Microbiology and cell culture laboratories need a benchtop shaking incubator: a warm cabinet that swirls conical flasks on a horizontal circle for days at a time. Users load flasks singly or a batch at a time. They set temperature and speed at the front and watch the cultures through the closed door. Opening the door must stop the shaking. The machine must not walk on the bench at any speed or load.

Flasks are filled to a fifth and break now and then, so a spill must reach neither drive nor electrics. The inside is wiped with mild detergent and 70% ethanol. Rooms are at 15 to 25 °C. Power comes from a 230 V lead with an IEC C13 connector, and the waste hose has a male G1/4 tail.

The flasks follow ISO 1773 (diameter × height): 250 ml, 85 × 145 mm; 500 ml, 105 × 180 mm; 2000 ml, 166 × 280 mm. Stoppers add up to 35 mm.

| Need | Target or limit |
|---|---|
| Yearly volume | 600 |
| Size, door shut, without lead and hose | at most 900 wide × 700 deep × 900 mm high |
| Mass | at most 100 kg |
| Orbit, set by established culture methods | 25 mm diameter, within 0.5 mm, over the whole load area |
| Speed | 30 to 350 rpm |
| Load at full speed | 8 kg of flasks, liquid and holders |
| Flasks at once | at least six of mixed sizes, two of them 2000 ml |
| Temperature | 8 °C above the room to 60 °C |
| Spill held inside | 2 litres |
| Pull to open the door | at most 70 N |

## Design

**What the orbit does to the load**

I design for 400 rpm and 65 °C, to keep something in hand. At 400 rpm on a 12.5 mm radius the acceleration is 41.9² × 0.0125 = 21.9 m/s². The brief's 8 kg needs a tray under it, so I rate the moving load at 12 kg with the tray: 12 × 21.9 = 263 N, turning round once per orbit. The table and what moves with it add about 5 kg, so the crank sees 17 × 21.9 = 372 N.

A counterweight has to cancel most of that. An adjustable one could suit each load, but somebody would have to reach under the table and set it. I fix it for 8.5 kg on the table: (5 + 8.5) × 12.5 = 169 kg mm. A 140° sector of 12.7 mm stainless plate, 140 mm in radius, gives ⅔ × 140³ × sin 70° × 12.7 × 8.0e-6 = 175 kg mm, which balances 14 kg in all. What remains at 400 rpm is (17 − 14) × 21.9 = 66 N at full load and (14 − 7.9) × 21.9 = 134 N with an empty 2.9 kg tray.

**One driven crank, four idle ones**

The table must travel in a circle without turning. A central crank with one anti-rotation link would do that, but 120 N near a table corner, 242 mm out, makes 29 N m. On two hub bearings 12 mm apart that is 2.4 kN each. Four idle cranks of the same throw, at ±190 and ±150 mm, stop the rotation and also carry the edges.

Five supports need tolerance. The aluminium table, warmed by 45 °C, grows 242 × 23.6e-6 × 45 = 0.26 mm at each corner while the steel plate below stays cooler. Each corner socket therefore enters the table through an EPDM bush with about 4 mm of rubber round its peg.

The eccentric shaft is hardenable stainless 420, turned on two centres and ground. It runs in two 6005 bearings. Table and counterweight load the upper one, which gets more of it, with (372 × 87 − 307 × 61) / 25 = about 0.55 kN. That is light against its dynamic rating of about 10 kN.

A motor directly under the spindle would save the belt, but it would have to give the spindle's full torque at low speed, which takes a much larger motor. I use a V-belt from a 50 mm pulley to a 224 mm flywheel. A 0.36 N m, 2000 rpm brushless motor then gives 1.6 N m and up to 446 rpm, and it stands upright beside the chamber. Slots in its mounting tension the belt.

**A floor with five holes in it**

Bearings held in a moulded cabinet would follow its shrinkage. All five supports therefore bolt to one 6.35 mm steel plate under the floor. Their flanges sit 4 mm above level seats, on 5 mm O-rings squeezed by 1 mm, and a lip seal closes the shaft.

The basin falls 1% to a sump with a G1/4 drain. Two litres over about 0.25 m² stand 8 mm deep, some 7 mm below the bearing housing's top. The air duct's floor is higher still, 5 mm above the door sill.

For the cabinet I compare double-walled sheet steel with moulded polyurethane. About 4 m² of 1 mm steel weighs 31 kg before any frame or insulation, which would take the machine to 93 kg or more, and it puts seams in the basin. Integral-skin polyurethane of 0.3 g/cm³ needs about 20 kg for the housing and gives insulation, basin, drive bay and electrical bay in one piece. Reaction moulding suits 600 a year. It asks for 1° of draft, round corners and closed brass inserts. Drive plate, base, side panel and bottom cover get slots or wide holes, since the inserts move as the foam shrinks.

**Warm air from the side**

The heater and fans need a duct 90 mm wide. At the rear it would make the cabinet 719 mm deep, over the limit, so it goes at the right. Three 80 mm fans sit low in a stainless air cover and blow past a 500 W tubular element, and the air returns through slots at the top. A steel shield hangs between the element and the foam. With 1.8 m² of wall about 30 mm thick, the loss at 65 °C is roughly 0.05 / 0.03 × 1.8 × 50 = 150 W in a 15 °C room, so there is power left for warming up. A separate 120 °C cut-out with hand reset is in series with the heater.

The window has two panes. A clear 24 W heating film on the inner one is to keep it above the dew point.

**Holding tray and flasks**

The 480 × 420 mm tray has 224 M4 threads, so spring clamps can go almost anywhere. It slides between two rails, its ramped rear edge passes over two cones, and it drops onto them. One knurled screw holds it through a disc spring pressed to 660 N. At a friction of 0.4 that resists 0.4 × (660 + 118) = 311 N against 263 N, before the cones help. Four plain screws would also hold it, but every tray change would then need a tool.

Table and tray sweep to within 8 mm of the front and rear walls. The door opening is 520 mm wide, so the tray comes out wherever the table stops.

Clamps are 301 spring strip with four fingers that press on the flask's cone. The 2000 ml flasks are the hard case: 0.98 kg × 21.9 × 0.065 m = 1.4 N m of tipping. With the liquid swirling, I estimate 2.2 N m at 400 rpm. A garter spring round their fingers adds grip. One that pulls 9.5 N presses on the flask with 60 N, and the clamp then holds an estimated 1.75 N m without friction, so on wet glass only up to about 350 rpm. That leaves almost no margin at the brief's top speed. I take one that pulls 18 N and presses with 2π × 18 = 113 N. On the cone's 17° and the base's 59 mm radius this gives 1.75 + (113 − 60) × tan 17° × 0.059 = 2.7 N m. Such a spring draws an empty clamp's thin fingers in under the flask's base, so it is hooked on once the flask is in and taken off before the flask comes out. A label on the inside of the door says so.

**A door that stops the drive**

A latch could be left half shut. Two magnets at the free edge pull the door closed by themselves, each with 38 N on a flush ferritic strike. The gasket pushes back with about 17 N and the hinges add 1 N, so it opens at 76 − 17 + 1 = 60 N. A reed switch at the same edge opens as soon as the door is ajar, and the control board then switches motor and heater off and sets the motor's brake. Display and keys are in the door. One polyester foil covers the keys and laps the display's rim, which keeps cleaning liquid out.

**Making and assembly**

Spindle parts are turned. Plates and sheet covers are lasered, with bends where needed. The base is welded from steel tube and powder-coated. Motor, bearings, belt, fans, heater, supply, relay, switch and hinges are bought.

Bearings go into the housing and hub first, then shaft and counterweight. Spindle and corner cranks drop through the floor, and the plate with its motor comes up from below. The table goes on before the post screws are tightened, so the posts find their own places in their holes. Base, flywheel, belt and bottom cover follow, then air cover, side panel, top cover, tray and door.

**Check against the brief**

- Size: met. 807 × 629 × 805 mm over switch, drain plug and keys, inside 900 × 700 × 900 mm.
- Mass: met, about 82 kg of 100 kg.
- Orbit: 25 mm by the crank's throw. The corners move in rubber, so the 0.5 mm is to be tested there.
- Speed: the gearing allows 446 rpm, but whether 1.6 N m overcomes the drag of seals, bearings and liquid at 350 rpm has to be worked out. Steady running at 30 rpm is to be tested.
- Load: 12 − 2.9 = 9.1 kg by calculation of the tray's hold. Tall loads, which also try to tilt the table, are to be tested at speed.
- Flasks: met, seven against six, with two of 2000 ml.
- Temperature: heater power is ample, 500 W against 150 W. Evenness is to be tested, and so is the low end, where fans and drive warm the chamber. At 8 °C above the room it loses only 150 / 50 × 8 = 24 W, so the control must turn the 24 W window film down or off.
- Spill: the level is met by calculation. The seals are to be tested. The fan guards are at flask height, so a breaking flask can splash the fans: a baffle has to be added.
- Door: 60 N by calculation, and about 65 N with the softest gasket. The magnets' pull is to be tested. With the softest gasket, a tenth more makes 73 N, over the 70 N allowed, and they must then sit deeper.
- Walking: 134 N against a weight of 804 N needs a friction of 0.17. Three feet have rubber pads, the levelling foot is nylon; to be tested.
- Clear window and stopping time: to be tested.
- Cleaning: stainless steel and aluminium stand mild detergent and 70% ethanol. A paint that does so too is still to be chosen for the housing.
- Connections: met, a C14 inlet for the C13 lead and a female G1/4 socket for the hose.

Some weak spots stay open. The fixed counterweight is right for one load only. A large flask depends on a garter spring that somebody has to hook on. Without it the clamp holds about 1.75 − 60 × tan 17° × 0.059 = 0.7 N m, enough up to about 220 rpm, and a flask that tips over at speed leaves broken glass and culture for whoever opens the door. The large clamp therefore needs stiffer fingers that hold at 350 rpm by themselves. Hold at 400 rpm, loading force and this handling are to be tested with wet flasks. The tray screw needs about 0.9 N m, near what fingers can give, so its head should be wider. A stoppered 2000 ml flask held upright above its clamp is about 6 mm too tall for the door opening, so it is tilted in or loaded with the tray out until the opening is made 10 mm higher.

design.py (build123d, millimetres) builds the pieces and their assembly, and ends with product, the parts list, where each made piece names the folder of its shop programs. Its other words: bodies: what moves as one, the first standing still; joins: how the copies of a body hold; joints: a tree, each at 0 in the pose drawn; after: joints that move first; holds_by: the pair that keeps a setting, or hand, or load; lifts_off: kept on by its weight, or free to be pulled out; loose: taken away before the rest moves; stops: copies that meet at the end of a range; loops: pins that close a linkage; couples: gears, screws, belts and cables; followers: pushed along until they touch; springs: their two ends; cables: drawn only; order: each copy with the way it comes from, and how far; show: about six seconds of the product at work; comes_out: pulls right out; bends: pressed aside as the other moves; in_place: wound, tied or threaded where it sits; carries: the load of its use; yearly: how many are made in a year; spec: the ratings, loads, sizes and flows of such a product; turn: leaves its place by turning. Part 1 of 3:

FILE: design.py
"""Benchtop shaking incubator with a 25 mm orbit, on its low base."""

import math

from build123d import *


# Cabinet: y = 0 is the housing's front face, heights are from the bench
WIDTH, DEPTH, HEIGHT, BASE_H = 800, 555, 805, 120
SIDE = WIDTH / 2
RIM_Z, EDGE_R, DRAFT = 738, 8, 1
SLOPE = math.tan(math.radians(DRAFT))
AXIS_X, AXIS_Y = -82.5, 273  # the drive's axis; window and opening are centred on it
PLATE_Z, FLOOR_T = 170, 25  # top of the drive plate, and the level seats of the drive's seals over it
CHAMBER_X, CHAMBER_Y, CHAMBER_R, BASIN_R = (-366, 285), (22, 524), 20, 8  # at the rim, with the air duct
BASIN_X, BASIN_Z, BASIN_FALL = (CHAMBER_X[0], 174), 188, 0.01  # the floor falls to the sump from the front and both sides
SHELF_Z = 240  # the air duct's floor, above the door's sill and out of the reach of spills
OPENING_X, OPENING_Z = (AXIS_X - 260, AXIS_X + 260), (235, 700)
DRIVE_BAY_X, DRIVE_BAY_Y = (-320, 387), (80, 466)
BOTTOM_X, BOTTOM_Y, BOTTOM_Z = (-340, 347), (56, 490), 125  # the cover drops out between the base's rails
PANEL_W, PANEL_H, PANEL_T, PANEL_Y, PANEL_Z, PANEL_LAP = 460, 528, 1.9, 296, 455, 18  # right side
PANEL_VENT_L, BOTTOM_VENT_L = 26, 50  # slots for cooling air
BAY_DEPTH = 97  # electrical bay behind the side panel
SHEET, GAP = 1.21, 0.8  # thin covers, and the room round each in its rebate
EDGE_BREAK = 0.3  # on the cut edges that a hand meets, where a piece is too large to tumble
INSERTS = {4: (6, 10, 8), 6: (8, 14, 11)}  # closed moulding-in inserts by their thread: outside, length, depth of full thread
SHRINK_PLAY, WIDE_HOLE = 2, 8  # length of the slots for M4, and holes for M6, over long patterns of inserts
CLEAR = {3: 3.4, 4: 4.5, 5: 5.5, 6: 6.6, 8: 9}
CORE_HOLE = {4: 3.3, 5: 4.2, 6: 5, 8: 6.8, 10: 8.5}
SINKS = {4: 9, 6: 13.5}
TAPS = {4: 13, 5: 13, 6: 13, 8: 20}  # depth of blind threads
TOP_SCREWS = [(x, y) for x in (-381, 381) for y in (20, DEPTH - 20)]
TOP_GRIP = 15  # cover under the screws' washers
BASE_BOLTS = (-300, 300)
BASE_SCREWS = [(x, y) for x in BASE_BOLTS for y in (25, DEPTH - 25)]
BOTTOM_SCREWS = [(x, y) for x in (-310, 10, 330) for y in (BOTTOM_Y[0] + 11, BOTTOM_Y[1] - 11)]
PANEL_SCREWS = [(u * (PANEL_W / 2 - 8), v * (PANEL_H / 2 - 30)) for u in (-1, 1) for v in (-1, 0, 1)]
MAINS_WAY, SIGNAL_WAY, WAY_D = (340, 330), (340, 130), 20  # cable ways through the bay's roof
DRAIN_X, DRAIN_Z, DRAIN_D, DRAIN_L, SUMP_Y = AXIS_X, 186, 20, 24, 498
VENTS, VENT_D, VENT_BORE = [(60, 690), (240, 400)], 16, 10  # room air enters the chamber, and the fans push 0.5 m3/h out of the duct
SEAL_W, SEAL_T, SEAL_GROOVE, SEAL_BAR, SEAL_R = 10, 3, 2, 207, CHAMBER_R + 13  # under the top cover; its bar parts chamber and terminals
SEAL_X, SEAL_Y = (CHAMBER_X[0] - 13, 13 - CHAMBER_X[0]), (CHAMBER_Y[0] - 13, CHAMBER_Y[1] + 13)

# Base
RAIL_W, RAIL_H, TUBE_WALL, TUBE_R, HEAD_HOLE = 50, 30, 2, 3, 15
LEG_W, LEG_IN, SHORT_LEG, PLATE_T, FOOT_W, NUT_PLATE_W, NUT_PLATE_T, LEG_VENT = 40, 23, 45, 6.35, 54, 38, 9.53, 8
PAD_D, PAD_T = 40, 2  # rubber under the three fixed legs keeps it from walking
LEG_L = BASE_H - RAIL_H - PLATE_T - PAD_T
LEGS = [(x * (SIDE - LEG_IN), y) for y in (LEG_IN, DEPTH - LEG_IN) for x in (-1, 1)]  # the first is short, for the levelling foot
NUT_PLATE_Z = BASE_H - RAIL_H - SHORT_LEG - NUT_PLATE_T

# Door
DOOR_FRONT, DOOR_BACK, DOOR_Z, DOOR_CHIN, DOOR_R = -70, -6, (187, 737), 25, 3
WINDOW_W, WINDOW_H, WINDOW_Z, WINDOW_R, WINDOW_LIP = 440, 330, 475, 6, 3
PANE_T, PANE_R, OUTER_PANE, INNER_PANE, PANE_ROOM = 4, 5, (480, 370), (510, 400), 2
TAPE_W, TAPE_T = 10, 2  # elastic bed of the warm inner pane
FOIL_T, FOIL_Z, FOIL_IN, FOIL_LAP, EMBOSS = 0.3, (216, 733), 4, 2.5, 0.3  # the foil that seals the front; it laps the display's rim
DISPLAY_W, DISPLAY_H, DISPLAY_X, DISPLAY_Z, DISPLAY_R = 88, 150, 253, 566.5, 5
KEY_X, KEY_Z, KEY_ACROSS, KEY_PITCH, KEY_D, ARROW_R, ARROW_OFF, KEY_PLAY = 314, 622, 22, 28, 15, 10, 9.5, 0.5
BUTTON_D, BUTTON_H, KEY_TRAVEL = 3.5, 13, 0.25
ROUND_KEYS = [(KEY_X, KEY_Z - k * KEY_PITCH) for k in range(5)] + [(KEY_X + 2 * KEY_ACROSS, KEY_Z - k * KEY_PITCH) for k in (0, 2)]
ARROW_KEYS = [(KEY_X + KEY_ACROSS, KEY_Z - k * KEY_PITCH + up * ARROW_OFF, 90 * up) for k in (0, 2) for up in (1, -1)]
KEYS = ROUND_KEYS + [key[:2] for key in ARROW_KEYS]
POCKET_X, POCKET_Z, DOOR_SKIN = (203, 376), (468, 664), 5  # for the key board
BOARD_T, BOARD_R, KEY_BOARD_Y, KEY_BOARD = 1.6, 3, DOOR_FRONT + BUTTON_H, (164, 186)
KEY_BOARD_SCREWS = [(214, 481), (214, 651), (358, 651), (345, 594), (340, 500)]
KEY_BOARD_PLUG, DISPLAY_PLUG = (316, 483), (DISPLAY_X, 502)
LID_X, LID_Z = (198, 385), (452, 680)  # cover over the key board
LID_SCREWS = [(x, z) for x in (215, 366) for z in (LID_Z[0] + 8, LID_Z[1] - 8)]
LABEL_W, LABEL_H, LABEL_T, LABEL_Z = 110, 70, 0.3, 600  # on this cover, where it is read with the door open
LOOM, LOOM_D, LOOM_BORE, RELIEF_HOLE = (352, 520), 6, 20, (11.1, 10)  # where the eight-core cable crosses to the door
GRIP_Z, GRIP_IN, GRIP_DEEP = (380, 540), 24, 40  # finger recess behind the left edge
GASKET_W, GASKET_H, GASKET_WALL, GASKET_OUT, GASKET_SUNK = 14, 11, 0.6, 9, 3  # squeezed by 2
GASKET_LONG, GASKET_SHORT = (b - a + 2 * GASKET_OUT for a, b in (OPENING_X, OPENING_Z))
HINGE_Y, HINGE_ZS, HINGE_L, HINGE_W, HINGE_T, HINGE_PIN, KNUCKLE = DOOR_BACK / 2, (270, 684), 40, 30, 2.5, 6, 11
HINGE_HOLE_X, HINGE_HOLES, HINGE_SINK, HINGE_RING, HINGE_LIFT = -19, (-10, 10), 9.8, 1, 30  # holes from the pin and the leaf's middle
ANCHOR, ANCHOR_KEY, ANCHOR_KEY_AT, ANCHOR_MOUTH = (20, HINGE_L, 30), 8, 20, 5.5  # moulded-in block behind each leaf
CATCHES, REED, REED_D, REED_L = [(-376, 215), (-376, 700)], (-376, 300), 10, 35  # all at the free edge, so the switch opens with the door ajar
MAGNET_D, MAGNET_T, MAGNET_SUNK = 15, 5, 0.2  # sunk, so that the door lands on its bosses and never on a magnet
STRIKE_D, STRIKE_T = 20, 3.04  # flush in the housing; each magnet pulls on its strike with 38 N
TUNNEL_D, TUNNEL_L, TUNNEL_SLANT, TUNNEL_Y = 8, 55, 15, -34  # drilled from between the panes, under the gasket, for leads

# Drive, heights from the top of the drive plate
# Its bearings are drawn as two plain rings
THROW, FIT = 12.5, 0.01  # FIT: the bearings' interference; twice as much in the two large bores
CORNERS = [(x * 190, y * 150) for x in (-1, 1) for y in (-1, 1)]
MAIN_BEARING, HUB_BEARING, CORNER_BEARING = (25, 47, 12), (20, 42, 12), (10, 26, 8)
MAIN_SEAT, HUB_SEAT, CORNER_SEAT = MAIN_BEARING[1] / 2 - FIT, HUB_BEARING[1] / 2 - FIT, CORNER_BEARING[1] / 2 + FIT  # the corner bearings slide in
BEARING_ZS, HUB_BEARING_ZS, POST_BEARING_ZS, CRANK_BEARING_Z = (-12, 13), (69, 81), (44, 52), 76
SEAL_Z, COLLAR_Z, WEIGHT_Z, TABLE_H = 30, 38.5, 48.5, 97
BARREL_D, SPIGOT_D, BARREL_PCD, POST_D, POST_SHANK, BARREL_FLANGE, POST_FLANGE = 80, 56, 68, 36, 30, 100, 52
CORD, CORD_GAP = 5, 4  # the O-rings between these flanges and the floor
PLATE_SCREWS = [(x, y) for x in (-135, 135, 330) for y in (-165, 165)]
BUSH_D, BUSH_H, BUSH_FLANGE, BUSH_T, PEG_D = 20, 6, 30, 3, 12  # rubber between table and corner sockets takes up the warm table's growth
WEIGHT_R, WEIGHT_T, WEIGHT_ARC, WEIGHT_SCREWS = 140, 12.7, 140, [(-12, -14), (-12, 14)]  # balances the table with 8.5 kg on it
PIN_SHOULDER, HUB_PCD = 26, 60
BARREL_SCREWS, TABLE_SCREWS = ([tuple(place.position)[:2] for place in PolarLocations(pcd / 2, 4, 45)] for pcd in (BARREL_PCD, HUB_PCD))
FLYWHEEL_D, PULLEY_D, BELT_LENGTH, BELT_Z = 224, 50, 1292, -30  # pitch sizes, V-belt section Z
BELT_W, BELT_H, BELT_TOP, BELT_ANGLE, VEE_DEPTH = 10, 6, 2.5, 40, 9.5
VEE_ANGLES = {PULLEY_D: 34, FLYWHEEL_D: 38}  # to ISO 4183
BELT_SPARE = BELT_LENGTH - math.pi * (FLYWHEEL_D + PULLEY_D) / 2
MOTOR_X = round((BELT_SPARE + math.sqrt(BELT_SPARE**2 - 2 * (FLYWHEEL_D - PULLEY_D) ** 2)) / 4, 1)
MOTOR_W, MOTOR_L, MOTOR_HOLES, MOTOR_PILOT, MOTOR_SHAFT = 57, 90, 47.14, 25, 8  # the hole pattern is that of NEMA 23
MOTOR_SLIDE = (-7, 14)  # takes up the belt's length tolerance and its stretch
MOTOR_POCKET_X, MOTOR_POCKET_Y, PLATE_EARTH = (MOTOR_X - 36.5, MOTOR_X + 44.5), (-70, 32.5), (MOTOR_X - 5, -55)
SEAT_D, KEY_W, KEY_L, KEY_SUNK, KEY_AT, KEYWAY_TO, SET_SCREW_Z = 20, 6, 14, 3.5, -20.5, 12.8, -15.5  # key to DIN 6885


def vee(pitch_d):
    """The groove for a V-belt of section Z, as (radius, height) from below."""
    r = pitch_d / 2 + BELT_TOP
    low = BELT_W / 2 - VEE_DEPTH * math.tan(math.radians(VEE_ANGLES[pitch_d] / 2))
    return [(r, BELT_Z - BELT_W / 2), (r - VEE_DEPTH, BELT_Z - low), (r - VEE_DEPTH, BELT_Z + low), (r, BELT_Z + BELT_W / 2)]


# Turned pieces: (radius, height[, chamfer]) up the outside and up the bore
FLANGE_H = FLOOR_T + CORD_GAP
BARREL_OUT = [(SPIGOT_D / 2, -16, 1), (SPIGOT_D / 2, 0), (BARREL_D / 2, 0, 0.5), (BARREL_D / 2, FLANGE_H), (BARREL_FLANGE / 2, FLANGE_H, 0.5), (BARREL_FLANGE / 2, 35, 1), (30, 35), (30, 37, 0.5)]
BARREL_IN = [(20, -16), (20, BEARING_ZS[0]), (MAIN_SEAT, BEARING_ZS[0]), (MAIN_SEAT, 37, 0.5)]
BARREL_GROOVE = (49.5, BEARING_ZS[1] + MAIN_BEARING[2], 1.85)  # diameter, from, width: circlip to DIN 472
SHAFT_OUT = [(SEAT_D / 2 - FIT, BELT_Z + 0.5, 0.5), (SEAT_D / 2 - FIT, -11.5), ((MAIN_BEARING[0] + FIT) / 2, -11.5, 0.5),
             ((MAIN_BEARING[0] + FIT) / 2, 25), (14, 25), (15, 28.5), (15, COLLAR_Z), (27, COLLAR_Z, 0.5), (27, WEIGHT_Z)]  # the taper leads the seal's lip on
PIN_OUT = [(PIN_SHOULDER / 2, WEIGHT_Z), (PIN_SHOULDER / 2, HUB_BEARING_ZS[0]), ((HUB_BEARING[0] + FIT) / 2, HUB_BEARING_ZS[0]), ((HUB_BEARING[0] + FIT) / 2, 96, 0.5)]
PIN_GROOVE = (19, HUB_BEARING_ZS[1] + HUB_BEARING[2], 1.3)  # circlip to DIN 471
SPACER_L = BEARING_ZS[1] - BEARING_ZS[0] - MAIN_BEARING[2]
SPACER_OUT = [(15.5, 0, 0.3), (15.5, 3), (23, 3, 0.5), (23, 7, 0.5), (15.5, 7), (15.5, SPACER_L, 0.3)]  # its collar centres it until the shaft is in
SPACER_IN = [(12.6, 0), (12.6, SPACER_L, 0.8)]
FLYWHEEL_OUT = [(FLYWHEEL_D / 2 + BELT_TOP, -39, 1), (FLYWHEEL_D / 2 + BELT_TOP, -21, 1), (16, -21), (16, BEARING_ZS[0], 0.5)]
FLYWHEEL_IN = [(17, -39, 0.5), (17, BELT_Z), (SEAT_D / 2, BELT_Z), (SEAT_D / 2, BEARING_ZS[0], 0.5)]
PULLEY_OUT = [(PULLEY_D / 2 + BELT_TOP, -38, 0.5), (PULLEY_D / 2 + BELT_TOP, -22, 0.5), (12, -22), (12, -9, 0.5)]
PULLEY_IN = [(MOTOR_SHAFT / 2, -38), (MOTOR_SHAFT / 2, -9)]
HUB_OUT = [(38, 63.5, 0.5), (38, TABLE_H, 0.5)]
HUB_IN = [(HUB_SEAT, 63.5, 0.5), (HUB_SEAT, PIN_GROOVE[1]), (18, PIN_GROOVE[1]), (18, TABLE_H)]
HUB_GROOVE = (44.5, HUB_BEARING_ZS[0] - 1.85, 1.85)
POST_OUT = [(POST_SHANK / 2, 0, 0.5), (POST_SHANK / 2, FLOOR_T + 0.8), (POST_D / 2, FLOOR_T + 0.8, 0.3), (POST_D / 2, FLANGE_H), (POST_FLANGE / 2, FLANGE_H, 0.5),
            (POST_FLANGE / 2, 34, 1), (POST_D / 2, 34), (POST_D / 2, 60, 1)]
POST_IN = [(0, 41), (10, 41), (10, POST_BEARING_ZS[0]), (CORNER_SEAT, POST_BEARING_ZS[0]), (CORNER_SEAT, 60, 0.5)]
JOURNAL_R = (CORNER_BEARING[0] + FIT) / 2
CRANK_OUT = [(JOURNAL_R, POST_BEARING_ZS[0], 0.5), (JOURNAL_R, 60), (7, 60), (7, 62), (21, 62, 0.5), (21, 72)]
CRANK_PIN = [(7, 72), (7, CRANK_BEARING_Z), (JOURNAL_R, CRANK_BEARING_Z), (JOURNAL_R, 84, 0.5)]
SOCKET_OUT = [(17, 74, 0.5), (17, TABLE_H - BUSH_T, 0.5), (PEG_D / 2, TABLE_H - BUSH_T), (PEG_D / 2, TABLE_H + 3.5), (4, TABLE_H + 5.5)]
SOCKET_IN = [(CORNER_SEAT, 74, 0.5), (CORNER_SEAT, 84), (10, 84), (10, 85.5), (0, 85.5)]
BUSH_OUT = [(BUSH_FLANGE / 2, -BUSH_T), (BUSH_FLANGE / 2, 0), (BUSH_D / 2 - 0.05, 0), (BUSH_D / 2 - 0.05, BUSH_H, 0.5)]
BUSH_IN = [(PEG_D / 2 - 0.1, -BUSH_T, 2), (PEG_D / 2 - 0.1, BUSH_H)]
CONE_D, CONE_H, CONE_ANGLE, CONE_PEG, CONE_PEG_L = 12, 3.3, 60, 8, 6
CONE_OUT = [(CONE_PEG / 2 + 2 * FIT, -CONE_PEG_L, 0.5), (CONE_PEG / 2 + 2 * FIT, 0), (CONE_D / 2, 0), (CONE_D / 2 - CONE_H * math.tan(math.radians(CONE_ANGLE / 2)), CONE_H, 0.4)]
G14, G14_PITCH, G14_CORE, G14_DEPTH = 13.157, 1.337, 11.8, 15  # pipe thread G1/4
DRAIN_OUT = [(DRAIN_D / 2, -DRAIN_L, 0.5), (DRAIN_D / 2, 0, 0.5)]
DRAIN_IN = [(G14_CORE / 2, -DRAIN_L), (G14_CORE / 2, -G14_DEPTH), (G14 / 2, -G14_DEPTH), (G14 / 2, 0)]

TABLE_W, TABLE_D, TABLE_T, TABLE_R = 504, 444, 6.35, 15
TRAY_W, TRAY_D, TRAY_T, TRAY_R, TRAY_PLAY, CONE_HOLE = 480, 420, 4.76, 5, 0.5, 8
RAMP_H, RAMP_ANGLE = 3.5, 30  # the rear edge rides up over the cones
DISC_D, DISC_BORE, DISC_T, DISC_CONE = 12.5, 6.2, 0.7, 0.3  # the tray screw's disc spring, DIN 2093 A 12.5
DISC_TRAVEL = 0.75 * DISC_CONE  # the tightened screw presses it to its rated 660 N
DISC_H = DISC_T + DISC_CONE - DISC_TRAVEL
GRID, GRID_COUNT = 28.28, (16, 14)
GUIDE_W, GUIDE_L, GUIDE_LEAD, GUIDE_HOLES = 10, 400, 30, (-160, 160)
GUIDES = [Pos(0, TRAY_D / 2 + TRAY_PLAY + GUIDE_W / 2)] + [Pos(s * (TRAY_W / 2 + TRAY_PLAY + GUIDE_W / 2), 0) * Rot(0, 0, -90 * s) for s in (-1, 1)]
CONES, TRAY_SCREW = [(-6 * GRID, -199), (6 * GRID, -199)], (0, -6 * GRID)
HANDLE_D, HANDLE_SPAN, HANDLE_H, HANDLE_R, HANDLE_Y = 10, 464, 44, 16, -201  # bright-drawn bar
# Conical flasks to ISO 1773 by their ml: belly, height, neck, heel radius
FLASKS, FLASK_TAPER, FLASK_DISH = {250: (85, 145, 34, 12), 500: (105, 180, 34, 15), 2000: (166, 280, 50, 24)}, 17, 1
# Their clamps: strip, finger width, bend radius, radius of the base, radius at which the fingers grip, their flare, grid pitches between the screws
CLAMPS = {250: (0.46, 16, 2, 32, 37.5, 35, 1), 500: (0.46, 28, 2, 40, 46, 35, 1), 2000: (0.61, 30, 3.2, 70, 68, 20, 3)}
CLAMP_PLAY, CLAMP_PRELOAD, CLAMP_TIP = 0.3, 0.7, 5
CLAMP_FREE = 3  # degrees by which each finger is bent further in than it sits
MAT_T, MAT_HOLE = 3, 9  # the flask stands on rubber, clear of the screws' heads
GARTER_D, GARTER_WIRE = 6, 0.8  # round the 2 l clamps' knees: 260 long when free, it pulls 18 N and presses on the flask with 113 N
LOAD = {250: [(2, -4), (-1, -1), (-5, -1)], 500: [(-4, -5), (6, -5)], 2000: [(-2, 4), (4, 1)]}  # places on the grid

# Air duct at the right of the chamber
AIR_X, AIR_FOOT, AIR_FLANGE, AIR_R = 195, 20, (200, 305), 1.6
AIR_FOOT_W, AIR_NOTCH, FLANGE_R = 440, 15, 4
AIR_FOOT_SCREWS = [(AIR_X - 12, AXIS_Y + y) for y in (-180, 180)]
AIR_TOP_SCREWS = [(AIR_FLANGE[1] - 9, AXIS_Y + y) for y in (-180, 180)]
FAN_W, FAN_T, FAN_HOLES, FAN_BORE, FAN_Z, FAN_YS = 80, 25, 71.5, 76, 350, [AXIS_Y + 130 * k for k in (-1, 0, 1)]
SLOT_W, OUTLET_Z, OUTLET_L, OUTLET_PITCH, OUTLETS = 5, 685, 70, 12, 35
HEATER, SENSOR, AIR_EARTH, AIR_GROMMET = (242, 320), (250, 85), (280, 420), (258, 140)  # the cut-out sits over the heater, at 100 C in use
HEATER_D, HEATER_SPAN, HEATER_BENDS, HEATER_DROP = 8.5, 250, 5, (60, 250)  # 1.2 W/cm2, so 300 C in the duct's slow air
SHIELD_X, SHIELD_W, SHIELD_H = (228, 269), 320, 310  # between the heater and the chamber's wall
LAMP = (140, 620)

# Side panel, from its middle, u toward the front
SWITCH, INLET, NETWORK, SUPPLY, RELAY, CONTROL = (170, 185), (-170, 185), (-170, -60), (-60, 95), (120, 95), (40, -60)
PANEL_EARTHS = [(u, 195) for u in (-110, -80, -50)]  # the first takes only the inlet's earth
SWITCH_CUT, INLET_CUT, NETWORK_CUT = (30.2, 22.2), (27.5, 32), (22, 20)
SUPPLY_SCREWS = [(SUPPLY[0] + u * 58.5, SUPPLY[1] + v * 38.5) for u in (-1, 1) for v in (-1, 1)]
RELAY_PITCH, STANDOFF_D, STANDOFF_L, CONTROL_BOARD = 47.6, 4.2, 8, (130, 80)
RELAY_STUDS = [(RELAY[0] + u * RELAY_PITCH / 2, RELAY[1]) for u in (-1, 1)]
CONTROL_HOLES = [(u * (CONTROL_BOARD[0] / 2 - 5), v * (CONTROL_BOARD[1] / 2 - 5)) for u in (-1, 1) for v in (-1, 1)]
PLUGS = {"supply": (-46, 30), "fans": (-28, 30), "lamp": (-12, 30), "foil": (4, 30), "relay": (20, 30), "sensor": (42, 30),
         "network": (-42, -30), "motor": (-16, -30), "keys": (14, -30), "door": (42, -30)}

# Snap action of the bought mains switch, one for each pole; heights from under its rim
ROCKER_Z, ROCKER_TILT, ROCKER_L, ROCKER_SKIRT, SWITCH_RIM, WELL_Z, POLES = 1, 8, 24, 3, 2.2, -15.5, (-5.5, 5.5)
LEDGE_Z = ROCKER_Z + Vector(ROCKER_L / 2, 0, -ROCKER_SKIRT).rotate(Axis.Y, ROCKER_TILT).Z  # the rocker's ends land here
BLADE_Z, BLADE_L, BLADE_W, BLADE_T, BLADE_TILT = -12, 20, 4, 0.6, 10
STEM_D, STEM_END, SPRING_SEAT, PLUNGER_R, PLUNGER_L, PLUNGER_TRAVEL = 5, 11, 1.5, 1.5, 5.4, 0.5  # end, seat and reach: down from the rocker's pivot
PLUNGER_REACH = PLUNGER_R + ((ROCKER_Z - BLADE_Z) * math.cos(math.radians(BLADE_TILT)) - PLUNGER_R) / math.cos(math.radians(ROCKER_TILT + BLADE_TILT))
SPRING_D, SPRING_WIRE, SPRING_FREE, SPRING_FITTED = 2.8, 0.4, 8.5, PLUNGER_REACH - PLUNGER_L - SPRING_SEAT

UP, DOWN = (Align.CENTER, Align.CENTER, Align.MIN), (Align.CENTER, Align.CENTER, Align.MAX)
FLIP = Rot(180, 0, 0)
DRIVE = Pos(AXIS_X, AXIS_Y, PLATE_Z)
CRANK_ANGLE = Rot(0, 0, -90)  # the table stands at the front of its orbit
ORBIT = DRIVE * Pos(0, -THROW)
TABLE = ORBIT * Pos(0, 0, TABLE_H)
TRAY = TABLE * Pos(0, 0, TABLE_T)
PANEL = Plane((SIDE, PANEL_Y, PANEL_Z), (0, -1, 0), (-1, 0, 0)).location
FLANGE_Z = RIM_Z - SHEET


def mid(span):
    return sum(span) / 2


def size(span):
    return span[1] - span[0]


def about(middle, length):
    return middle - length / 2, middle + length / 2


def wider(span, by):
    return span[0] - by, span[1] + by


def front(x, y, z):
    """A place that faces the viewer."""
    return Pos(x, y, z) * Rot(90, 0, 0)


def back(x, y, z):
    return Pos(x, y, z) * Rot(-90, 0, 0)


def web(y, z, out=0):
    """A place on the air cover's chamber side."""
    return Plane((AIR_X - out, y, z), (0, -1, 0), (-1, 0, 0)).location


def inside(place, up=0):
    """A place on the side panel's inner face."""
    return PANEL * Pos(*place, PANEL_T + up)


def outside(place):
    return PANEL * Pos(*place) * Rot(0, 180, 0)


def pocket(place, width, height, depth, radius, foot=0):
    """The drafted room that a core leaves under a place."""
    with BuildPart() as room:
        with BuildSketch():
            RectangleRounded(width, height, radius)
        extrude(amount=depth, taper=DRAFT)
        if foot:
            fillet(room.faces().sort_by(Axis.Z)[-1].edges(), foot)
    return room.part.moved(place * FLIP)


def rebate(place, xs, ys, depth, radius=4):
    return pocket(place, size(xs) + 2 * GAP, size(ys) + 2 * GAP, depth, radius)


def cored(place, d, depth):
    """The hole that a tapered pin leaves under a place."""
    return Solid.make_cone(d / 2, d / 2 - depth * SLOPE, depth).moved(place * FLIP)


def shrink_slots(places):
    """Slots for M4 that point to the origin: the moulding's shrinkage moves its inserts along them."""
    with BuildSketch() as slots:
        with Locations(*[Location((x, y), math.degrees(math.atan2(y, x))) for x, y in places]):
            SlotCenterToCenter(SHRINK_PLAY, CLEAR[4])
    return slots.sketch


def outline(outer, bore=None):
    """The closed half section of a turned piece."""
    bore = bore or [(0, outer[0][1]), (0, outer[-1][1])]
    ring = [*outer, *([(0, outer[-1][1])] if bore[-1][1] != outer[-1][1] else []), *bore[::-1], *([(0, outer[0][1])] if bore[0][1] != outer[0][1] else [])]
    corners = []
    for before, (r, z, *cut), after in zip([ring[-1], *ring], ring, [*ring[1:], ring[0]]):
        ways = [Vector(p[0] - r, p[1] - z).normalized() * cut[0] for p in (before, after)] if cut else [Vector()]
        corners += [(r + way.X, z + way.Y) for way in ways]
    return corners


def turned(outer, bore=None):
    with BuildPart() as piece:
        with BuildSketch(Plane.XZ):
            with BuildLine():
                Polyline(*outline(outer, bore), close=True)
            make_face()
        revolve(axis=Axis.Z)
    return piece.part


def ring(outer, bore, length, start=0):
    return turned([(outer / 2, start), (outer / 2, start + length)], [(bore / 2, start), (bore / 2, start + length)])


def tapped(d):
    """A blind thread under the origin, with its deeper core hole."""
    core, depth = CORE_HOLE[d] / 2, TAPS[d]
    end = -depth - d / 2
    return turned([(0.01, end - 0.6 * core), (core, end), (core, -depth), (d / 2, -depth), (d / 2, 0)])


# Moulded cabinet: rigid integral-skin polyurethane of about 0.3 g/cm3, reaction-moulded and painted.

HOUSING_M6 = {"top": [Pos(x, y, RIM_Z) for x, y in TOP_SCREWS], "base": [Pos(x, y, BASE_H) * FLIP for x, y in BASE_SCREWS],
              "plate": [DRIVE * Pos(*place) * FLIP for place in PLATE_SCREWS]}
HOUSING_M4 = {"air": [Pos(x, y, SHELF_Z) for x, y in AIR_FOOT_SCREWS] + [Pos(x, y, FLANGE_Z) for x, y in AIR_TOP_SCREWS],
              "bottom": [Pos(x, y, BOTTOM_Z) * FLIP for x, y in BOTTOM_SCREWS],
              "panel": [inside(place) * FLIP for place in PANEL_SCREWS]}
HOUSING_ANCHORS = [front(SIDE + HINGE_HOLE_X, HINGE_T, z - HINGE_L / 2) for z in HINGE_ZS]
DOOR_ANCHORS = [back(SIDE + HINGE_HOLE_X, DOOR_BACK - HINGE_T, z + HINGE_L / 2) for z in HINGE_ZS]
DOOR_M4 = {"board": [back(x, KEY_BOARD_Y, z) for x, z in KEY_BOARD_SCREWS],
           "lid": [back(x, DOOR_BACK - SHEET, z) for x, z in LID_SCREWS]}
FLOOR_HOLES = [((0, 0), BARREL_D + 3, BARREL_FLANGE)] + [(place, POST_SHANK + 5, POST_FLANGE) for place in CORNERS]


def pin(place, d, depth):
    return Solid.make_cylinder(d / 2, depth).moved(place * FLIP)


def insert_rooms(d, places):
    """What the moulded-in brass inserts take up."""
    return [pin(place, *INSERTS[d][:2]) for place in places]


def anchor_blank():
    with BuildPart() as blank:
        Box(*ANCHOR, align=DOWN)
        with Locations(Pos(0, 0, -ANCHOR_KEY_AT) * Rot(0, 90, 0)):  # the polyurethane runs through it
            Hole(ANCHOR_KEY / 2)
    return blank.part


def make_hinge_anchor():
    with BuildPart() as anchor:
        add(anchor_blank())
        with Locations(*[(0, y) for y in HINGE_HOLES]):
            add(tapped(4), mode=Mode.SUBTRACT)
            CounterSinkHole(2, ANCHOR_MOUTH / 2, 1, 90)
    return anchor.part


def chamber():
    """The room over the duct's floor, and the basin beside it."""
    with BuildPart() as room:
        add(pocket(Pos(mid(BASIN_X), mid(CHAMBER_Y), RIM_Z), size(BASIN_X), size(CHAMBER_Y), RIM_Z - PLATE_Z, CHAMBER_R))
        with BuildSketch(Plane.XZ.offset(-SUMP_Y)), Locations((DRAIN_X, BASIN_Z)):
            Polygon((0, 0), (SIDE, BASIN_FALL * SIDE), (SIDE, HEIGHT), (-SIDE, HEIGHT), (-SIDE, BASIN_FALL * SIDE), align=None)
        extrude(amount=DEPTH, dir=(0, -1, BASIN_FALL), both=True, mode=Mode.INTERSECT)
        fillet(room.edges().filter_by(lambda edge: edge.bounding_box().max.Z < SHELF_Z and abs(edge.center().X - DRAIN_X) > 1), BASIN_R)
        add(pocket(Pos(mid(CHAMBER_X), mid(CHAMBER_Y), RIM_Z), size(CHAMBER_X), size(CHAMBER_Y), RIM_Z - SHELF_Z, CHAMBER_R, 5))
        for place, _, flange in FLOOR_HOLES:  # seats for the O-rings
            with Locations(DRIVE * Pos(*place, FLOOR_T)):
                Cone(flange / 2 + 4, flange / 2 + 1, 10, align=DOWN, mode=Mode.SUBTRACT)
    return room.part


def housing_hollows():
    """Rooms, rebates and holes, by the side from which each is cored; the first of a side is its main room."""
    return {
        "+Z": [chamber(), pocket(Pos(DRAIN_X, SUMP_Y, DRAIN_Z + 16), 30, 32, 20, 8),  # sump
               rebate(Pos(mid(AIR_FLANGE), AXIS_Y, RIM_Z), AIR_FLANGE, SEAL_Y, SHEET),
               *[cored(Pos(*place, RIM_Z), WAY_D, 45) for place in (MAINS_WAY, SIGNAL_WAY)]],
        "+X": [pocket(PANEL * FLIP, PANEL_W - 2 * PANEL_LAP, PANEL_H - 2 * PANEL_LAP, BAY_DEPTH, 12, 5),  # electrical bay
               rebate(PANEL * FLIP, (0, PANEL_W), (0, PANEL_H), PANEL_T)],
        "-Z": [pocket(Pos(mid(DRIVE_BAY_X), AXIS_Y, BASE_H) * FLIP, size(DRIVE_BAY_X), size(DRIVE_BAY_Y), PLATE_Z - BASE_H, 10),  # drive bay
               pocket(DRIVE * Pos(mid(MOTOR_POCKET_X), mid(MOTOR_POCKET_Y)) * FLIP, size(MOTOR_POCKET_X), size(MOTOR_POCKET_Y), 45, 5),
               rebate(Pos(mid(BOTTOM_X), AXIS_Y, BASE_H) * FLIP, BOTTOM_X, BOTTOM_Y, BOTTOM_Z - BASE_H),
               *[cored(DRIVE * Pos(*place) * FLIP, d, FLOOR_T) for place, d, _ in FLOOR_HOLES]],
        "-Y": [pocket(front(AXIS_X, 0, mid(OPENING_Z)), size(OPENING_X), size(OPENING_Z), 40, 12),  # door opening
               *[rebate(front(SIDE, 0, z - HINGE_L / 2), (-HINGE_W, HINGE_W), (0, HINGE_L), HINGE_T) for z in HINGE_ZS],
               cored(front(LOOM[0], 0, LOOM[1]), LOOM_BORE, 92), pin(front(REED[0], 0, REED[1]), MAGNET_D + 0.2, MAGNET_T + MAGNET_SUNK),
               *[pin(front(x, 0, z), STRIKE_D + 0.2, STRIKE_T) for x, z in CATCHES]],
        "+Y": [pin(back(DRAIN_X, DEPTH, DRAIN_Z), DRAIN_D + 0.2, DRAIN_L), pin(back(DRAIN_X, DEPTH, DRAIN_Z), 9, 50), *[pin(back(x, DEPTH, z), VENT_D, 45) for x, z in VENTS]],
    }


def housing_inserts():
    return insert_rooms(6, sum(HOUSING_M6.values(), [])) + insert_rooms(4, sum(HOUSING_M4.values(), [])) + [place * anchor_blank() for place in HOUSING_ANCHORS]


def housing_blank():
    with BuildPart() as blank:
        with BuildSketch(Plane.XY.offset(BASE_H)):
            RectangleRounded(WIDTH, DEPTH, EDGE_R, align=(Align.CENTER, Align.MIN))
        extrude(amount=RIM_Z - BASE_H)
    return blank.part


def make_housing():
    with BuildPart() as housing:
        add(housing_blank())
        for hollows in housing_hollows().values():
            add(hollows, mode=Mode.SUBTRACT)
        add(housing_inserts(), mode=Mode.SUBTRACT)
    return housing.part


def seal_edges(more=0):
    """The top seal's outline and its two windows, with the band wider by so much a side: x, y, radius of the left and of the right corners."""
    (left, right), ys, r = wider(SEAL_X, -SEAL_W - more), wider(SEAL_Y, -SEAL_W - more), SEAL_R - SEAL_W - more
    bar = about(SEAL_BAR, SEAL_W + 2 * more)
    return [(wider(SEAL_X, more), wider(SEAL_Y, more), SEAL_R + more, SEAL_R + more), ((left, bar[0]), ys, r, 3 - more), ((bar[1], right), ys, 3 - more, r)]


def seal_outline(more):
    with BuildSketch() as band:
        for k, (xs, ys, left, right) in enumerate(seal_edges(more)):
            with BuildSketch(mode=Mode.SUBTRACT if k else Mode.ADD) as edge:
                with Locations((mid(xs), mid(ys))):
                    Rectangle(size(xs), size(ys))
                fillet(edge.vertices().group_by(Axis.X)[0], left)
                fillet(edge.vertices().group_by(Axis.X)[-1], right)
    return band.sketch


def make_top_seal():
    with BuildPart() as seal:
        extrude(seal_outline(0), SEAL_T)
    return seal.part


def make_top_cover():
    tall = HEIGHT - RIM_Z
    with BuildPart() as cover:
        with BuildSketch():
            RectangleRounded(WIDTH, DEPTH, EDGE_R + 2, align=(Align.CENTER, Align.MIN))
        extrude(amount=tall, taper=DRAFT)
        fillet(cover.faces().sort_by(Axis.Z)[-1].edges(), EDGE_R)
        # the chamber's ceiling, and the room for the heater's terminals
        for xs, ys, depth in (((CHAMBER_X[0], AIR_X), CHAMBER_Y, 35), ((SEAL_BAR + 9, 365), (60, DEPTH - 60), 52)):
            add(pocket(Pos(mid(xs), mid(ys)) * FLIP, size(xs), size(ys), depth, CHAMBER_R, 5), mode=Mode.SUBTRACT)
        extrude(seal_outline(0.8), SEAL_GROOVE, mode=Mode.SUBTRACT)
        with Locations(*TOP_SCREWS):
            Cylinder(CLEAR[6] / 2, TOP_GRIP, align=UP, mode=Mode.SUBTRACT)
        add([cored(Pos(x, y, tall), 15, tall - TOP_GRIP) for x, y in TOP_SCREWS], mode=Mode.SUBTRACT)
    return cover.part


def key_outlines(more):
    """The eleven keys, by x and z, wider by so much all round."""
    with BuildSketch() as keys:
        with Locations(*[Location((x, z), turn) for x, z, turn in ARROW_KEYS]):
            RegularPolygon(ARROW_R + 2 * more, 3)
        fillet(keys.vertices(), 0.6 + more)
        with Locations(*ROUND_KEYS):
            Circle(KEY_D / 2 + more)
    return keys.sketch


def door_inserts():
    return insert_rooms(4, sum(DOOR_M4.values(), [])) + [place * anchor_blank() for place in DOOR_ANCHORS]


def door_moulding():
    thick = DOOR_BACK - DOOR_FRONT
    lean = thick * SLOPE
    with BuildPart() as door:
        with BuildSketch(Plane.YZ):  # the lower edge falls away toward the cabinet
            Polygon((DOOR_FRONT, DOOR_Z[0] + DOOR_CHIN), (DOOR_BACK, DOOR_Z[0]), (DOOR_BACK, DOOR_Z[1] - lean), (DOOR_FRONT, DOOR_Z[1]), align=None)
        extrude(amount=SIDE, both=True)
        with BuildSketch():
            Polygon((-SIDE, DOOR_FRONT), (SIDE, DOOR_FRONT), (SIDE - lean, DOOR_BACK), (lean - SIDE, DOOR_BACK), align=None)
        extrude(amount=HEIGHT, mode=Mode.INTERSECT)
        fillet(door.edges().filter_by(Axis.Z).group_by(Axis.Y)[-1], EDGE_R)
        fillet(door.edges().filter_by(lambda edge: edge.center().Y < DOOR_BACK - EDGE_R - 1), DOOR_R)
        window = back(AXIS_X, DOOR_BACK, WINDOW_Z)
        add([pocket(window, WINDOW_W + 2 * lean, WINDOW_H + 2 * lean, thick, WINDOW_R + lean),
             pocket(window, *[side + 2 * (PANE_ROOM + lean) for side in OUTER_PANE], thick - WINDOW_LIP, 6),
             pocket(window, *[side + 2 * PANE_ROOM for side in INNER_PANE], PANE_T + TAPE_T, 6),
             pocket(back(mid(POCKET_X), DOOR_BACK, mid(POCKET_Z)), size(POCKET_X), size(POCKET_Z), thick - DOOR_SKIN, 6),
             pocket(back(DISPLAY_X, DOOR_FRONT + DOOR_SKIN, DISPLAY_Z), *[side + 2 * FOIL_LAP + 0.8 for side in (DISPLAY_W, DISPLAY_H)], DOOR_SKIN, DISPLAY_R + 0.4),
             pocket(back(-SIDE, DOOR_BACK, mid(GRIP_Z)), 2 * GRIP_IN, size(GRIP_Z), GRIP_DEEP, 12, 5),
             pin(back(REED[0], DOOR_BACK, REED[1]), REED_D + 0.2, REED_L + 19),
             rebate(back(mid(LID_X), DOOR_BACK, mid(LID_Z)), LID_X, LID_Z, SHEET),
             *[rebate(back(SIDE, DOOR_BACK, z + HINGE_L / 2), (-HINGE_W, HINGE_W), (0, HINGE_L), HINGE_T) for z in HINGE_ZS]], mode=Mode.SUBTRACT)
        with BuildSketch(Plane.XZ.offset(-DOOR_FRONT)):
            add(key_outlines(KEY_PLAY))
        extrude(amount=-DOOR_SKIN, mode=Mode.SUBTRACT)
        with BuildSketch(Plane.XZ.offset(-DOOR_BACK)), Locations((AXIS_X, mid(OPENING_Z))):  # the gasket's groove
            RectangleRounded(GASKET_LONG + GASKET_W + 1, GASKET_SHORT + GASKET_W + 1, 1)
            RectangleRounded(GASKET_LONG - GASKET_W - 1, GASKET_SHORT - GASKET_W - 1, 1, mode=Mode.SUBTRACT)
        extrude(amount=GASKET_SUNK, mode=Mode.SUBTRACT)
        with Locations(*DOOR_M4["board"]):
            Cone(6.2, 6, KEY_BOARD_Y - DOOR_FRONT - DOOR_SKIN, align=DOWN)
        with Locations(*[back(x, 0, z) for x, z in CATCHES]):
            Cone(13, 12, -DOOR_BACK, align=DOWN)
            Cylinder(MAGNET_D / 2 + 0.1, MAGNET_T + MAGNET_SUNK, align=DOWN, mode=Mode.SUBTRACT)
        add(door_inserts(), mode=Mode.SUBTRACT)
    return door.part


# to the reed switch, and to the key board
TUNNELS = [Pos(AXIS_X + side * OUTER_PANE[0] / 2, TUNNEL_Y, z) * Rot(0, 0, -side * TUNNEL_SLANT) * Rot(0, 90 * side, 0) for side, z in ((-1, REED[1]), (1, LOOM[1]))]


def make_door():
    with BuildPart() as door:
        add(door_moulding())
        with Locations(*TUNNELS):
            Cylinder(TUNNEL_D / 2, TUNNEL_L, align=UP, mode=Mode.SUBTRACT)
    return door.part


# Door fittings

def foil_outline():
    with BuildSketch() as flat:
        with Locations((0, mid(FOIL_Z))):
            RectangleRounded(WIDTH - 2 * FOIL_IN, size(FOIL_Z), DOOR_R)
        with Locations((AXIS_X, WINDOW_Z)):
            RectangleRounded(WINDOW_W, WINDOW_H, WINDOW_R, mode=Mode.SUBTRACT)
        with Locations((DISPLAY_X, DISPLAY_Z)):
            RectangleRounded(DISPLAY_W, DISPLAY_H, DISPLAY_R, mode=Mode.SUBTRACT)
    return flat.sketch


def key_pillows(more, start):
    with BuildPart() as pillows:
        with BuildSketch(Plane.XY.offset(start)):
            add(key_outlines(more))
        extrude(amount=EMBOSS, taper=45)
    return pillows.part


def make_front_foil():
    """Self-adhesive polyester, embossed over each switch."""
    with BuildPart() as foil:
        extrude(foil_outline(), FOIL_T)
        add(key_pillows(0.1, FOIL_T))
        add(key_pillows(0, 0), mode=Mode.SUBTRACT)
    return foil.part


def make_glazing_tape():
    with BuildPart() as tape:
        with BuildSketch():
            RectangleRounded(*INNER_PANE, PANE_R)
            RectangleRounded(*[side - 2 * TAPE_W for side in INNER_PANE], PANE_R, mode=Mode.SUBTRACT)
        extrude(amount=TAPE_T)
    return tape.part


def make_pane(width, height):
    with BuildPart() as pane:
        with BuildSketch():
            RectangleRounded(width, height, PANE_R)
        extrude(amount=PANE_T)
    return pane.part


def gasket_section(inset):
    """Corners of the hollow D section: across, up, radius."""
    half, top = GASKET_W / 2 - inset, GASKET_H - inset
    return [(-half, inset, 0), (half, inset, 0), (half, top, half - 0.5), (-half, top, half - 0.5)]


def make_gasket(length):
    with BuildPart() as gasket:
        for inset, mode in ((0, Mode.ADD), (GASKET_WALL, Mode.SUBTRACT)):
            with BuildSketch(Plane.YZ) as section:
                Polygon(*[corner[:2] for corner in gasket_section(inset)], align=None)
                fillet(section.vertices().group_by(Axis.Y)[-1], gasket_section(inset)[-1][2])
            extrude(amount=length, both=True, mode=mode)
        extrude(mitres(length, GASKET_W, 45), GASKET_H, mode=Mode.INTERSECT)
    return gasket.part


def mitres(length, width, angle):
    """The plan of a bar with both ends mitred: length along its middle, the long side at +y."""
    more = width * math.tan(math.radians(angle))
    return Face(Wire.make_polygon([(more - length / 2, -width), (length / 2 - more, -width), (length / 2 + more, width), (-length / 2 - more, width)]))


def make_strike():
    """Ferritic stainless steel, which the door's magnet pulls on."""
    with BuildPart() as strike:
        with BuildSketch():
            Circle(STRIKE_D / 2)
        extrude(amount=STRIKE_T)
    return strike.part


def make_board(sides, holes, d):
    with BuildPart() as board:
        with BuildSketch():
            RectangleRounded(*sides, BOARD_R)
            with Locations(*holes):
                Circle(d / 2, mode=Mode.SUBTRACT)
        extrude(amount=BOARD_T)
    return board.part


def on_key_board(x, z):
    return x - mid(POCKET_X), z - mid(POCKET_Z)


def make_key_board():
    return make_board(KEY_BOARD, [on_key_board(*place) for place in KEY_BOARD_SCREWS], 4.3)


def make_control_board():
    return make_board(CONTROL_BOARD, CONTROL_HOLES, 3.2)


def flatted(d, flats):
    with BuildSketch() as shape:
        Circle(d / 2)
        Rectangle(2 * d, flats, mode=Mode.INTERSECT)
    return shape.sketch


def make_clamp_label():
    """Tells users when to hook the large clamps' garter springs on and off."""
    with BuildPart() as label:
        with BuildSketch():
            RectangleRounded(LABEL_W, LABEL_H, 3)
        extrude(amount=LABEL_T)
    return label.part


def make_door_lid():
    with BuildPart() as lid:
        with BuildSketch():
            RectangleRounded(size(LID_X), size(LID_Z), 4)
            with Locations(*[(x - mid(LID_X), z - mid(LID_Z)) for x, z in LID_SCREWS]):
                Circle(CLEAR[4] / 2, mode=Mode.SUBTRACT)
            with Locations((LOOM[0] - mid(LID_X), LOOM[1] - mid(LID_Z))):
                add(flatted(*RELIEF_HOLE), mode=Mode.SUBTRACT)
        extrude(amount=SHEET)
    return lid.part


# Base

def make_rail(length, bolts=()):
    with BuildPart() as rail:
        with BuildSketch(Plane.YZ):
            RectangleRounded(RAIL_W, RAIL_H, TUBE_R)
            RectangleRounded(RAIL_W - 2 * TUBE_WALL, RAIL_H - 2 * TUBE_WALL, TUBE_R - TUBE_WALL, mode=Mode.SUBTRACT)
        extrude(amount=length / 2, both=True)
        extrude(mitres(length - RAIL_W, RAIL_W, 45), RAIL_H, both=True, mode=Mode.INTERSECT)
        for x in bolts:  # the screw's head goes in through the lower wall
            with Locations((x, 0)):
                Cylinder(WIDE_HOLE / 2, RAIL_H, align=UP, mode=Mode.SUBTRACT)
            with Locations(Pos(x, 0, -RAIL_H / 2) * FLIP):
                CounterSinkHole(HEAD_HOLE / 2, HEAD_HOLE / 2 + EDGE_BREAK, RAIL_H / 2, 90)
    return rail.part


def make_long_rail():
    return make_rail(WIDTH, BASE_BOLTS)


def make_leg(length):
    with BuildPart() as leg:
        with BuildSketch():
            RectangleRounded(LEG_W, LEG_W, TUBE_R)
            RectangleRounded(LEG_W - 2 * TUBE_WALL, LEG_W - 2 * TUBE_WALL, TUBE_R - TUBE_WALL, mode=Mode.SUBTRACT)
        extrude(amount=length)
    return leg.part


def make_foot_plate(width, thick, hole):
    with BuildPart() as plate:
        with BuildSketch():
            RectangleRounded(width, width, TUBE_R)
            Circle(hole / 2, mode=Mode.SUBTRACT)  # the thread of the levelling foot, or the leg's vent
        extrude(amount=thick)
    return plate.part


# Drive

def make_drive_plate():
    xs = (CORNERS[0][0] - 32, MOTOR_X + 45)
    with BuildPart() as plate:
        with BuildSketch():
            with Locations((mid(xs), 0)):
                RectangleRounded(size(xs), 2 * (CORNERS[-1][1] + 32), 12)
            Circle(SPIGOT_D / 2 + 0.25, mode=Mode.SUBTRACT)
            with Locations(*BARREL_SCREWS):
                Circle(CLEAR[5] / 2, mode=Mode.SUBTRACT)
            with Locations(*CORNERS):  # the posts find their places in these holes before they are tightened
                Circle(CLEAR[8] / 2, mode=Mode.SUBTRACT)
            with Locations(*PLATE_SCREWS):
                Circle(WIDE_HOLE / 2, mode=Mode.SUBTRACT)
            with Locations(PLATE_EARTH):
                Circle(2, mode=Mode.SUBTRACT)
            with Locations((MOTOR_X + mid(MOTOR_SLIDE), 0)):  # slots to tension the belt
                SlotCenterToCenter(size(MOTOR_SLIDE), MOTOR_PILOT + 0.5, mode=Mode.SUBTRACT)
                with GridLocations(MOTOR_HOLES, MOTOR_HOLES, 2, 2):
                    SlotCenterToCenter(size(MOTOR_SLIDE), CLEAR[5], mode=Mode.SUBTRACT)
        extrude(amount=PLATE_T)
    return plate.part


def make_bearing_barrel():
    with BuildPart() as barrel:
        add(turned(BARREL_OUT, BARREL_IN))
        add(ring(BARREL_GROOVE[0], 40, BARREL_GROOVE[2], BARREL_GROOVE[1]), mode=Mode.SUBTRACT)
        with Locations(*[Pos(*place) * FLIP for place in BARREL_SCREWS]):
            add(tapped(5), mode=Mode.SUBTRACT)
    return barrel.part


def make_eccentric_shaft():
    with BuildPart() as shaft:
        add(turned(SHAFT_OUT))
        with Locations((THROW, 0)):
            add(turned(PIN_OUT))
            add(ring(PIN_SHOULDER, PIN_GROOVE[0], PIN_GROOVE[2], PIN_GROOVE[1]), mode=Mode.SUBTRACT)
        with Locations(*[(x, y, WEIGHT_Z) for x, y in WEIGHT_SCREWS]):
            Cylinder(3, WEIGHT_Z - COLLAR_Z, align=DOWN, mode=Mode.SUBTRACT)
        with Locations(Pos(0, 0, SHAFT_OUT[0][1]) * FLIP):
            add(tapped(8), mode=Mode.SUBTRACT)
        with BuildSketch(Plane.YZ.offset(SEAT_D / 2 - KEY_SUNK)):
            with Locations((0, KEY_AT)):
                SlotOverall(KEY_L, KEY_W, rotation=90)
        extrude(amount=KEY_W, mode=Mode.SUBTRACT)
    return shaft.part


def make_spacer():
    return turned(SPACER_OUT, SPACER_IN)

def make_counterweight():
    """A sector opposite the crank pin."""
    tip = Vector(-WEIGHT_R, 0).rotate(Axis.Z, WEIGHT_ARC / 2)
    with BuildPart() as weight:
        with BuildSketch() as flat:
            with BuildLine():
                ThreePointArc((tip.X, -tip.Y), (-WEIGHT_R, 0), tip)
                Polyline(tip, (THROW + 28, -20), (THROW + 28, 20), (tip.X, -tip.Y))
            make_face()
            fillet(flat.vertices(), 10)
            with Locations((THROW, 0)):
                Circle(PIN_SHOULDER / 2 + 0.5, mode=Mode.SUBTRACT)
        extrude(amount=WEIGHT_T, dir=(0, 0, 1))
        with Locations(*[(x, y, WEIGHT_T) for x, y in WEIGHT_SCREWS]):
            CounterSinkHole(CLEAR[6] / 2, SINKS[6] / 2, counter_sink_angle=90)
    return weight.part


def make_flywheel():
    with BuildPart() as wheel:
        add(turned([FLYWHEEL_OUT[0], *vee(FLYWHEEL_D), *FLYWHEEL_OUT[1:]], FLYWHEEL_IN))
        Box(KEYWAY_TO, KEY_W, -BELT_Z, align=(Align.MIN, Align.CENTER, Align.MAX), mode=Mode.SUBTRACT)
    return wheel.part


def make_pulley():
    with BuildPart() as pulley:
        add(turned([PULLEY_OUT[0], *vee(PULLEY_D), *PULLEY_OUT[1:]], PULLEY_IN))
        with Locations(Pos(0, 0, SET_SCREW_Z) * Rot(0, 90, 0)):
            Cylinder(2.5, PULLEY_D, align=UP, mode=Mode.SUBTRACT)
    return pulley.part


def make_table_hub():
    with BuildPart() as hub:
        add(turned(HUB_OUT, HUB_IN))
        add(ring(HUB_GROOVE[0], 40, HUB_GROOVE[2], HUB_GROOVE[1]), mode=Mode.SUBTRACT)
        with Locations(*[(x, y, TABLE_H) for x, y in TABLE_SCREWS]):
            add(tapped(6), mode=Mode.SUBTRACT)
    return hub.part


def make_corner_post():
    with BuildPart() as post:
        add(turned(POST_OUT, POST_IN))
        with Locations(FLIP):
            add(tapped(8), mode=Mode.SUBTRACT)
    return post.part


def make_corner_crank():
    with BuildPart() as crank:
        add(turned(CRANK_OUT))
        with Locations((THROW, 0)):
            add(turned(CRANK_PIN))
    return crank.part


def make_corner_socket():
    """Its pointed peg enters a bush in the table."""
    return turned(SOCKET_OUT, SOCKET_IN)


def make_corner_bush():
    return turned(BUSH_OUT, BUSH_IN)


def open_edges(cover, vent_length):
    """The rim and the vent slots of a cover's outer face, as wires."""
    face = cover.faces().sort_by(Axis.Z)[0]
    return [*face.inner_wires().filter_by(lambda wire: abs(wire.bounding_box().size.Y - vent_length) < 1), face.outer_wire()]


BOTTOM_HOLES = [(x - mid(BOTTOM_X), y - AXIS_Y) for x, y in BOTTOM_SCREWS]


def make_bottom_cover(broken=True):
    with BuildPart() as cover:
        with BuildSketch():
            RectangleRounded(size(BOTTOM_X), size(BOTTOM_Y), 4)
            add(shrink_slots(BOTTOM_HOLES), mode=Mode.SUBTRACT)
            with Locations((250, 0)), GridLocations(14, 240, 10, 2):  # air for the motor
                SlotOverall(BOTTOM_VENT_L, SLOT_W, rotation=90, mode=Mode.SUBTRACT)
        extrude(amount=SHEET)
        if broken:
            chamfer([edge for wire in open_edges(cover, BOTTOM_VENT_L) for edge in wire.edges()], EDGE_BREAK)
    return cover.part


def make_drain_socket():
    """Female G1/4 for a plug or a hose tail."""
    return turned(DRAIN_OUT, DRAIN_IN)


# Table and tray

GUIDE_SCREWS = [tuple((guide * Pos(x, 0)).position)[:2] for guide in GUIDES for x in GUIDE_HOLES]
HANDLE_SCREWS = [(x, HANDLE_Y) for x in about(0, HANDLE_SPAN)]
CLINCH_D, RAMP_L = 8.7, RAMP_H / math.tan(math.radians(RAMP_ANGLE))


def make_table():
    with BuildPart() as table:
        with BuildSketch():
            RectangleRounded(TABLE_W, TABLE_D, TABLE_R)
            for places, d in ((GUIDE_SCREWS, 4), (CONES, CONE_PEG), (CORNERS, BUSH_D), ([TRAY_SCREW], CLINCH_D)):
                with Locations(*places):
                    Circle(d / 2, mode=Mode.SUBTRACT)
        extrude(amount=TABLE_T)
        with Locations(*[(x, y, TABLE_T) for x, y in TABLE_SCREWS]):
            CounterSinkHole(CLEAR[6] / 2, SINKS[6] / 2, counter_sink_angle=90)
    return table.part


def make_guide():
    """Side rail or rear stop; the mitres lead the tray in."""
    with BuildPart() as guide:
        Box(GUIDE_L + GUIDE_W, GUIDE_W, GUIDE_W, align=UP)
        extrude(mitres(GUIDE_L, GUIDE_W, GUIDE_LEAD), GUIDE_W, mode=Mode.INTERSECT)
        with Locations(*[(x, 0) for x in GUIDE_HOLES]):
            Hole(CLEAR[4] / 2)
    return guide.part


def make_cone():
    return turned(CONE_OUT)


def make_tray():
    with BuildPart() as tray:
        with BuildSketch():
            RectangleRounded(TRAY_W, TRAY_D, TRAY_R)
            with GridLocations(GRID, GRID, *GRID_COUNT):  # M4
                Circle(2, mode=Mode.SUBTRACT)
            with Locations(TRAY_SCREW):
                Circle(CLEAR[6] / 2, mode=Mode.SUBTRACT)
        extrude(amount=TRAY_T)
        with BuildSketch(Plane.YZ):
            Polygon((TRAY_D / 2 - RAMP_L, 0), (TRAY_D / 2, 0), (TRAY_D / 2, RAMP_H), align=None)
        extrude(amount=TRAY_W, both=True, mode=Mode.SUBTRACT)
        with Locations(*[Pos(x, y) * FLIP for x, y in CONES]):  # the screw draws these seats onto the cones, without play
            CounterSinkHole(CONE_HOLE / 2, CONE_D / 2, counter_sink_angle=CONE_ANGLE)
        with Locations(*[Pos(x, y) * FLIP for x, y in HANDLE_SCREWS]):
            CounterSinkHole(CLEAR[4] / 2, SINKS[4] / 2, counter_sink_angle=90)
    return tray.part
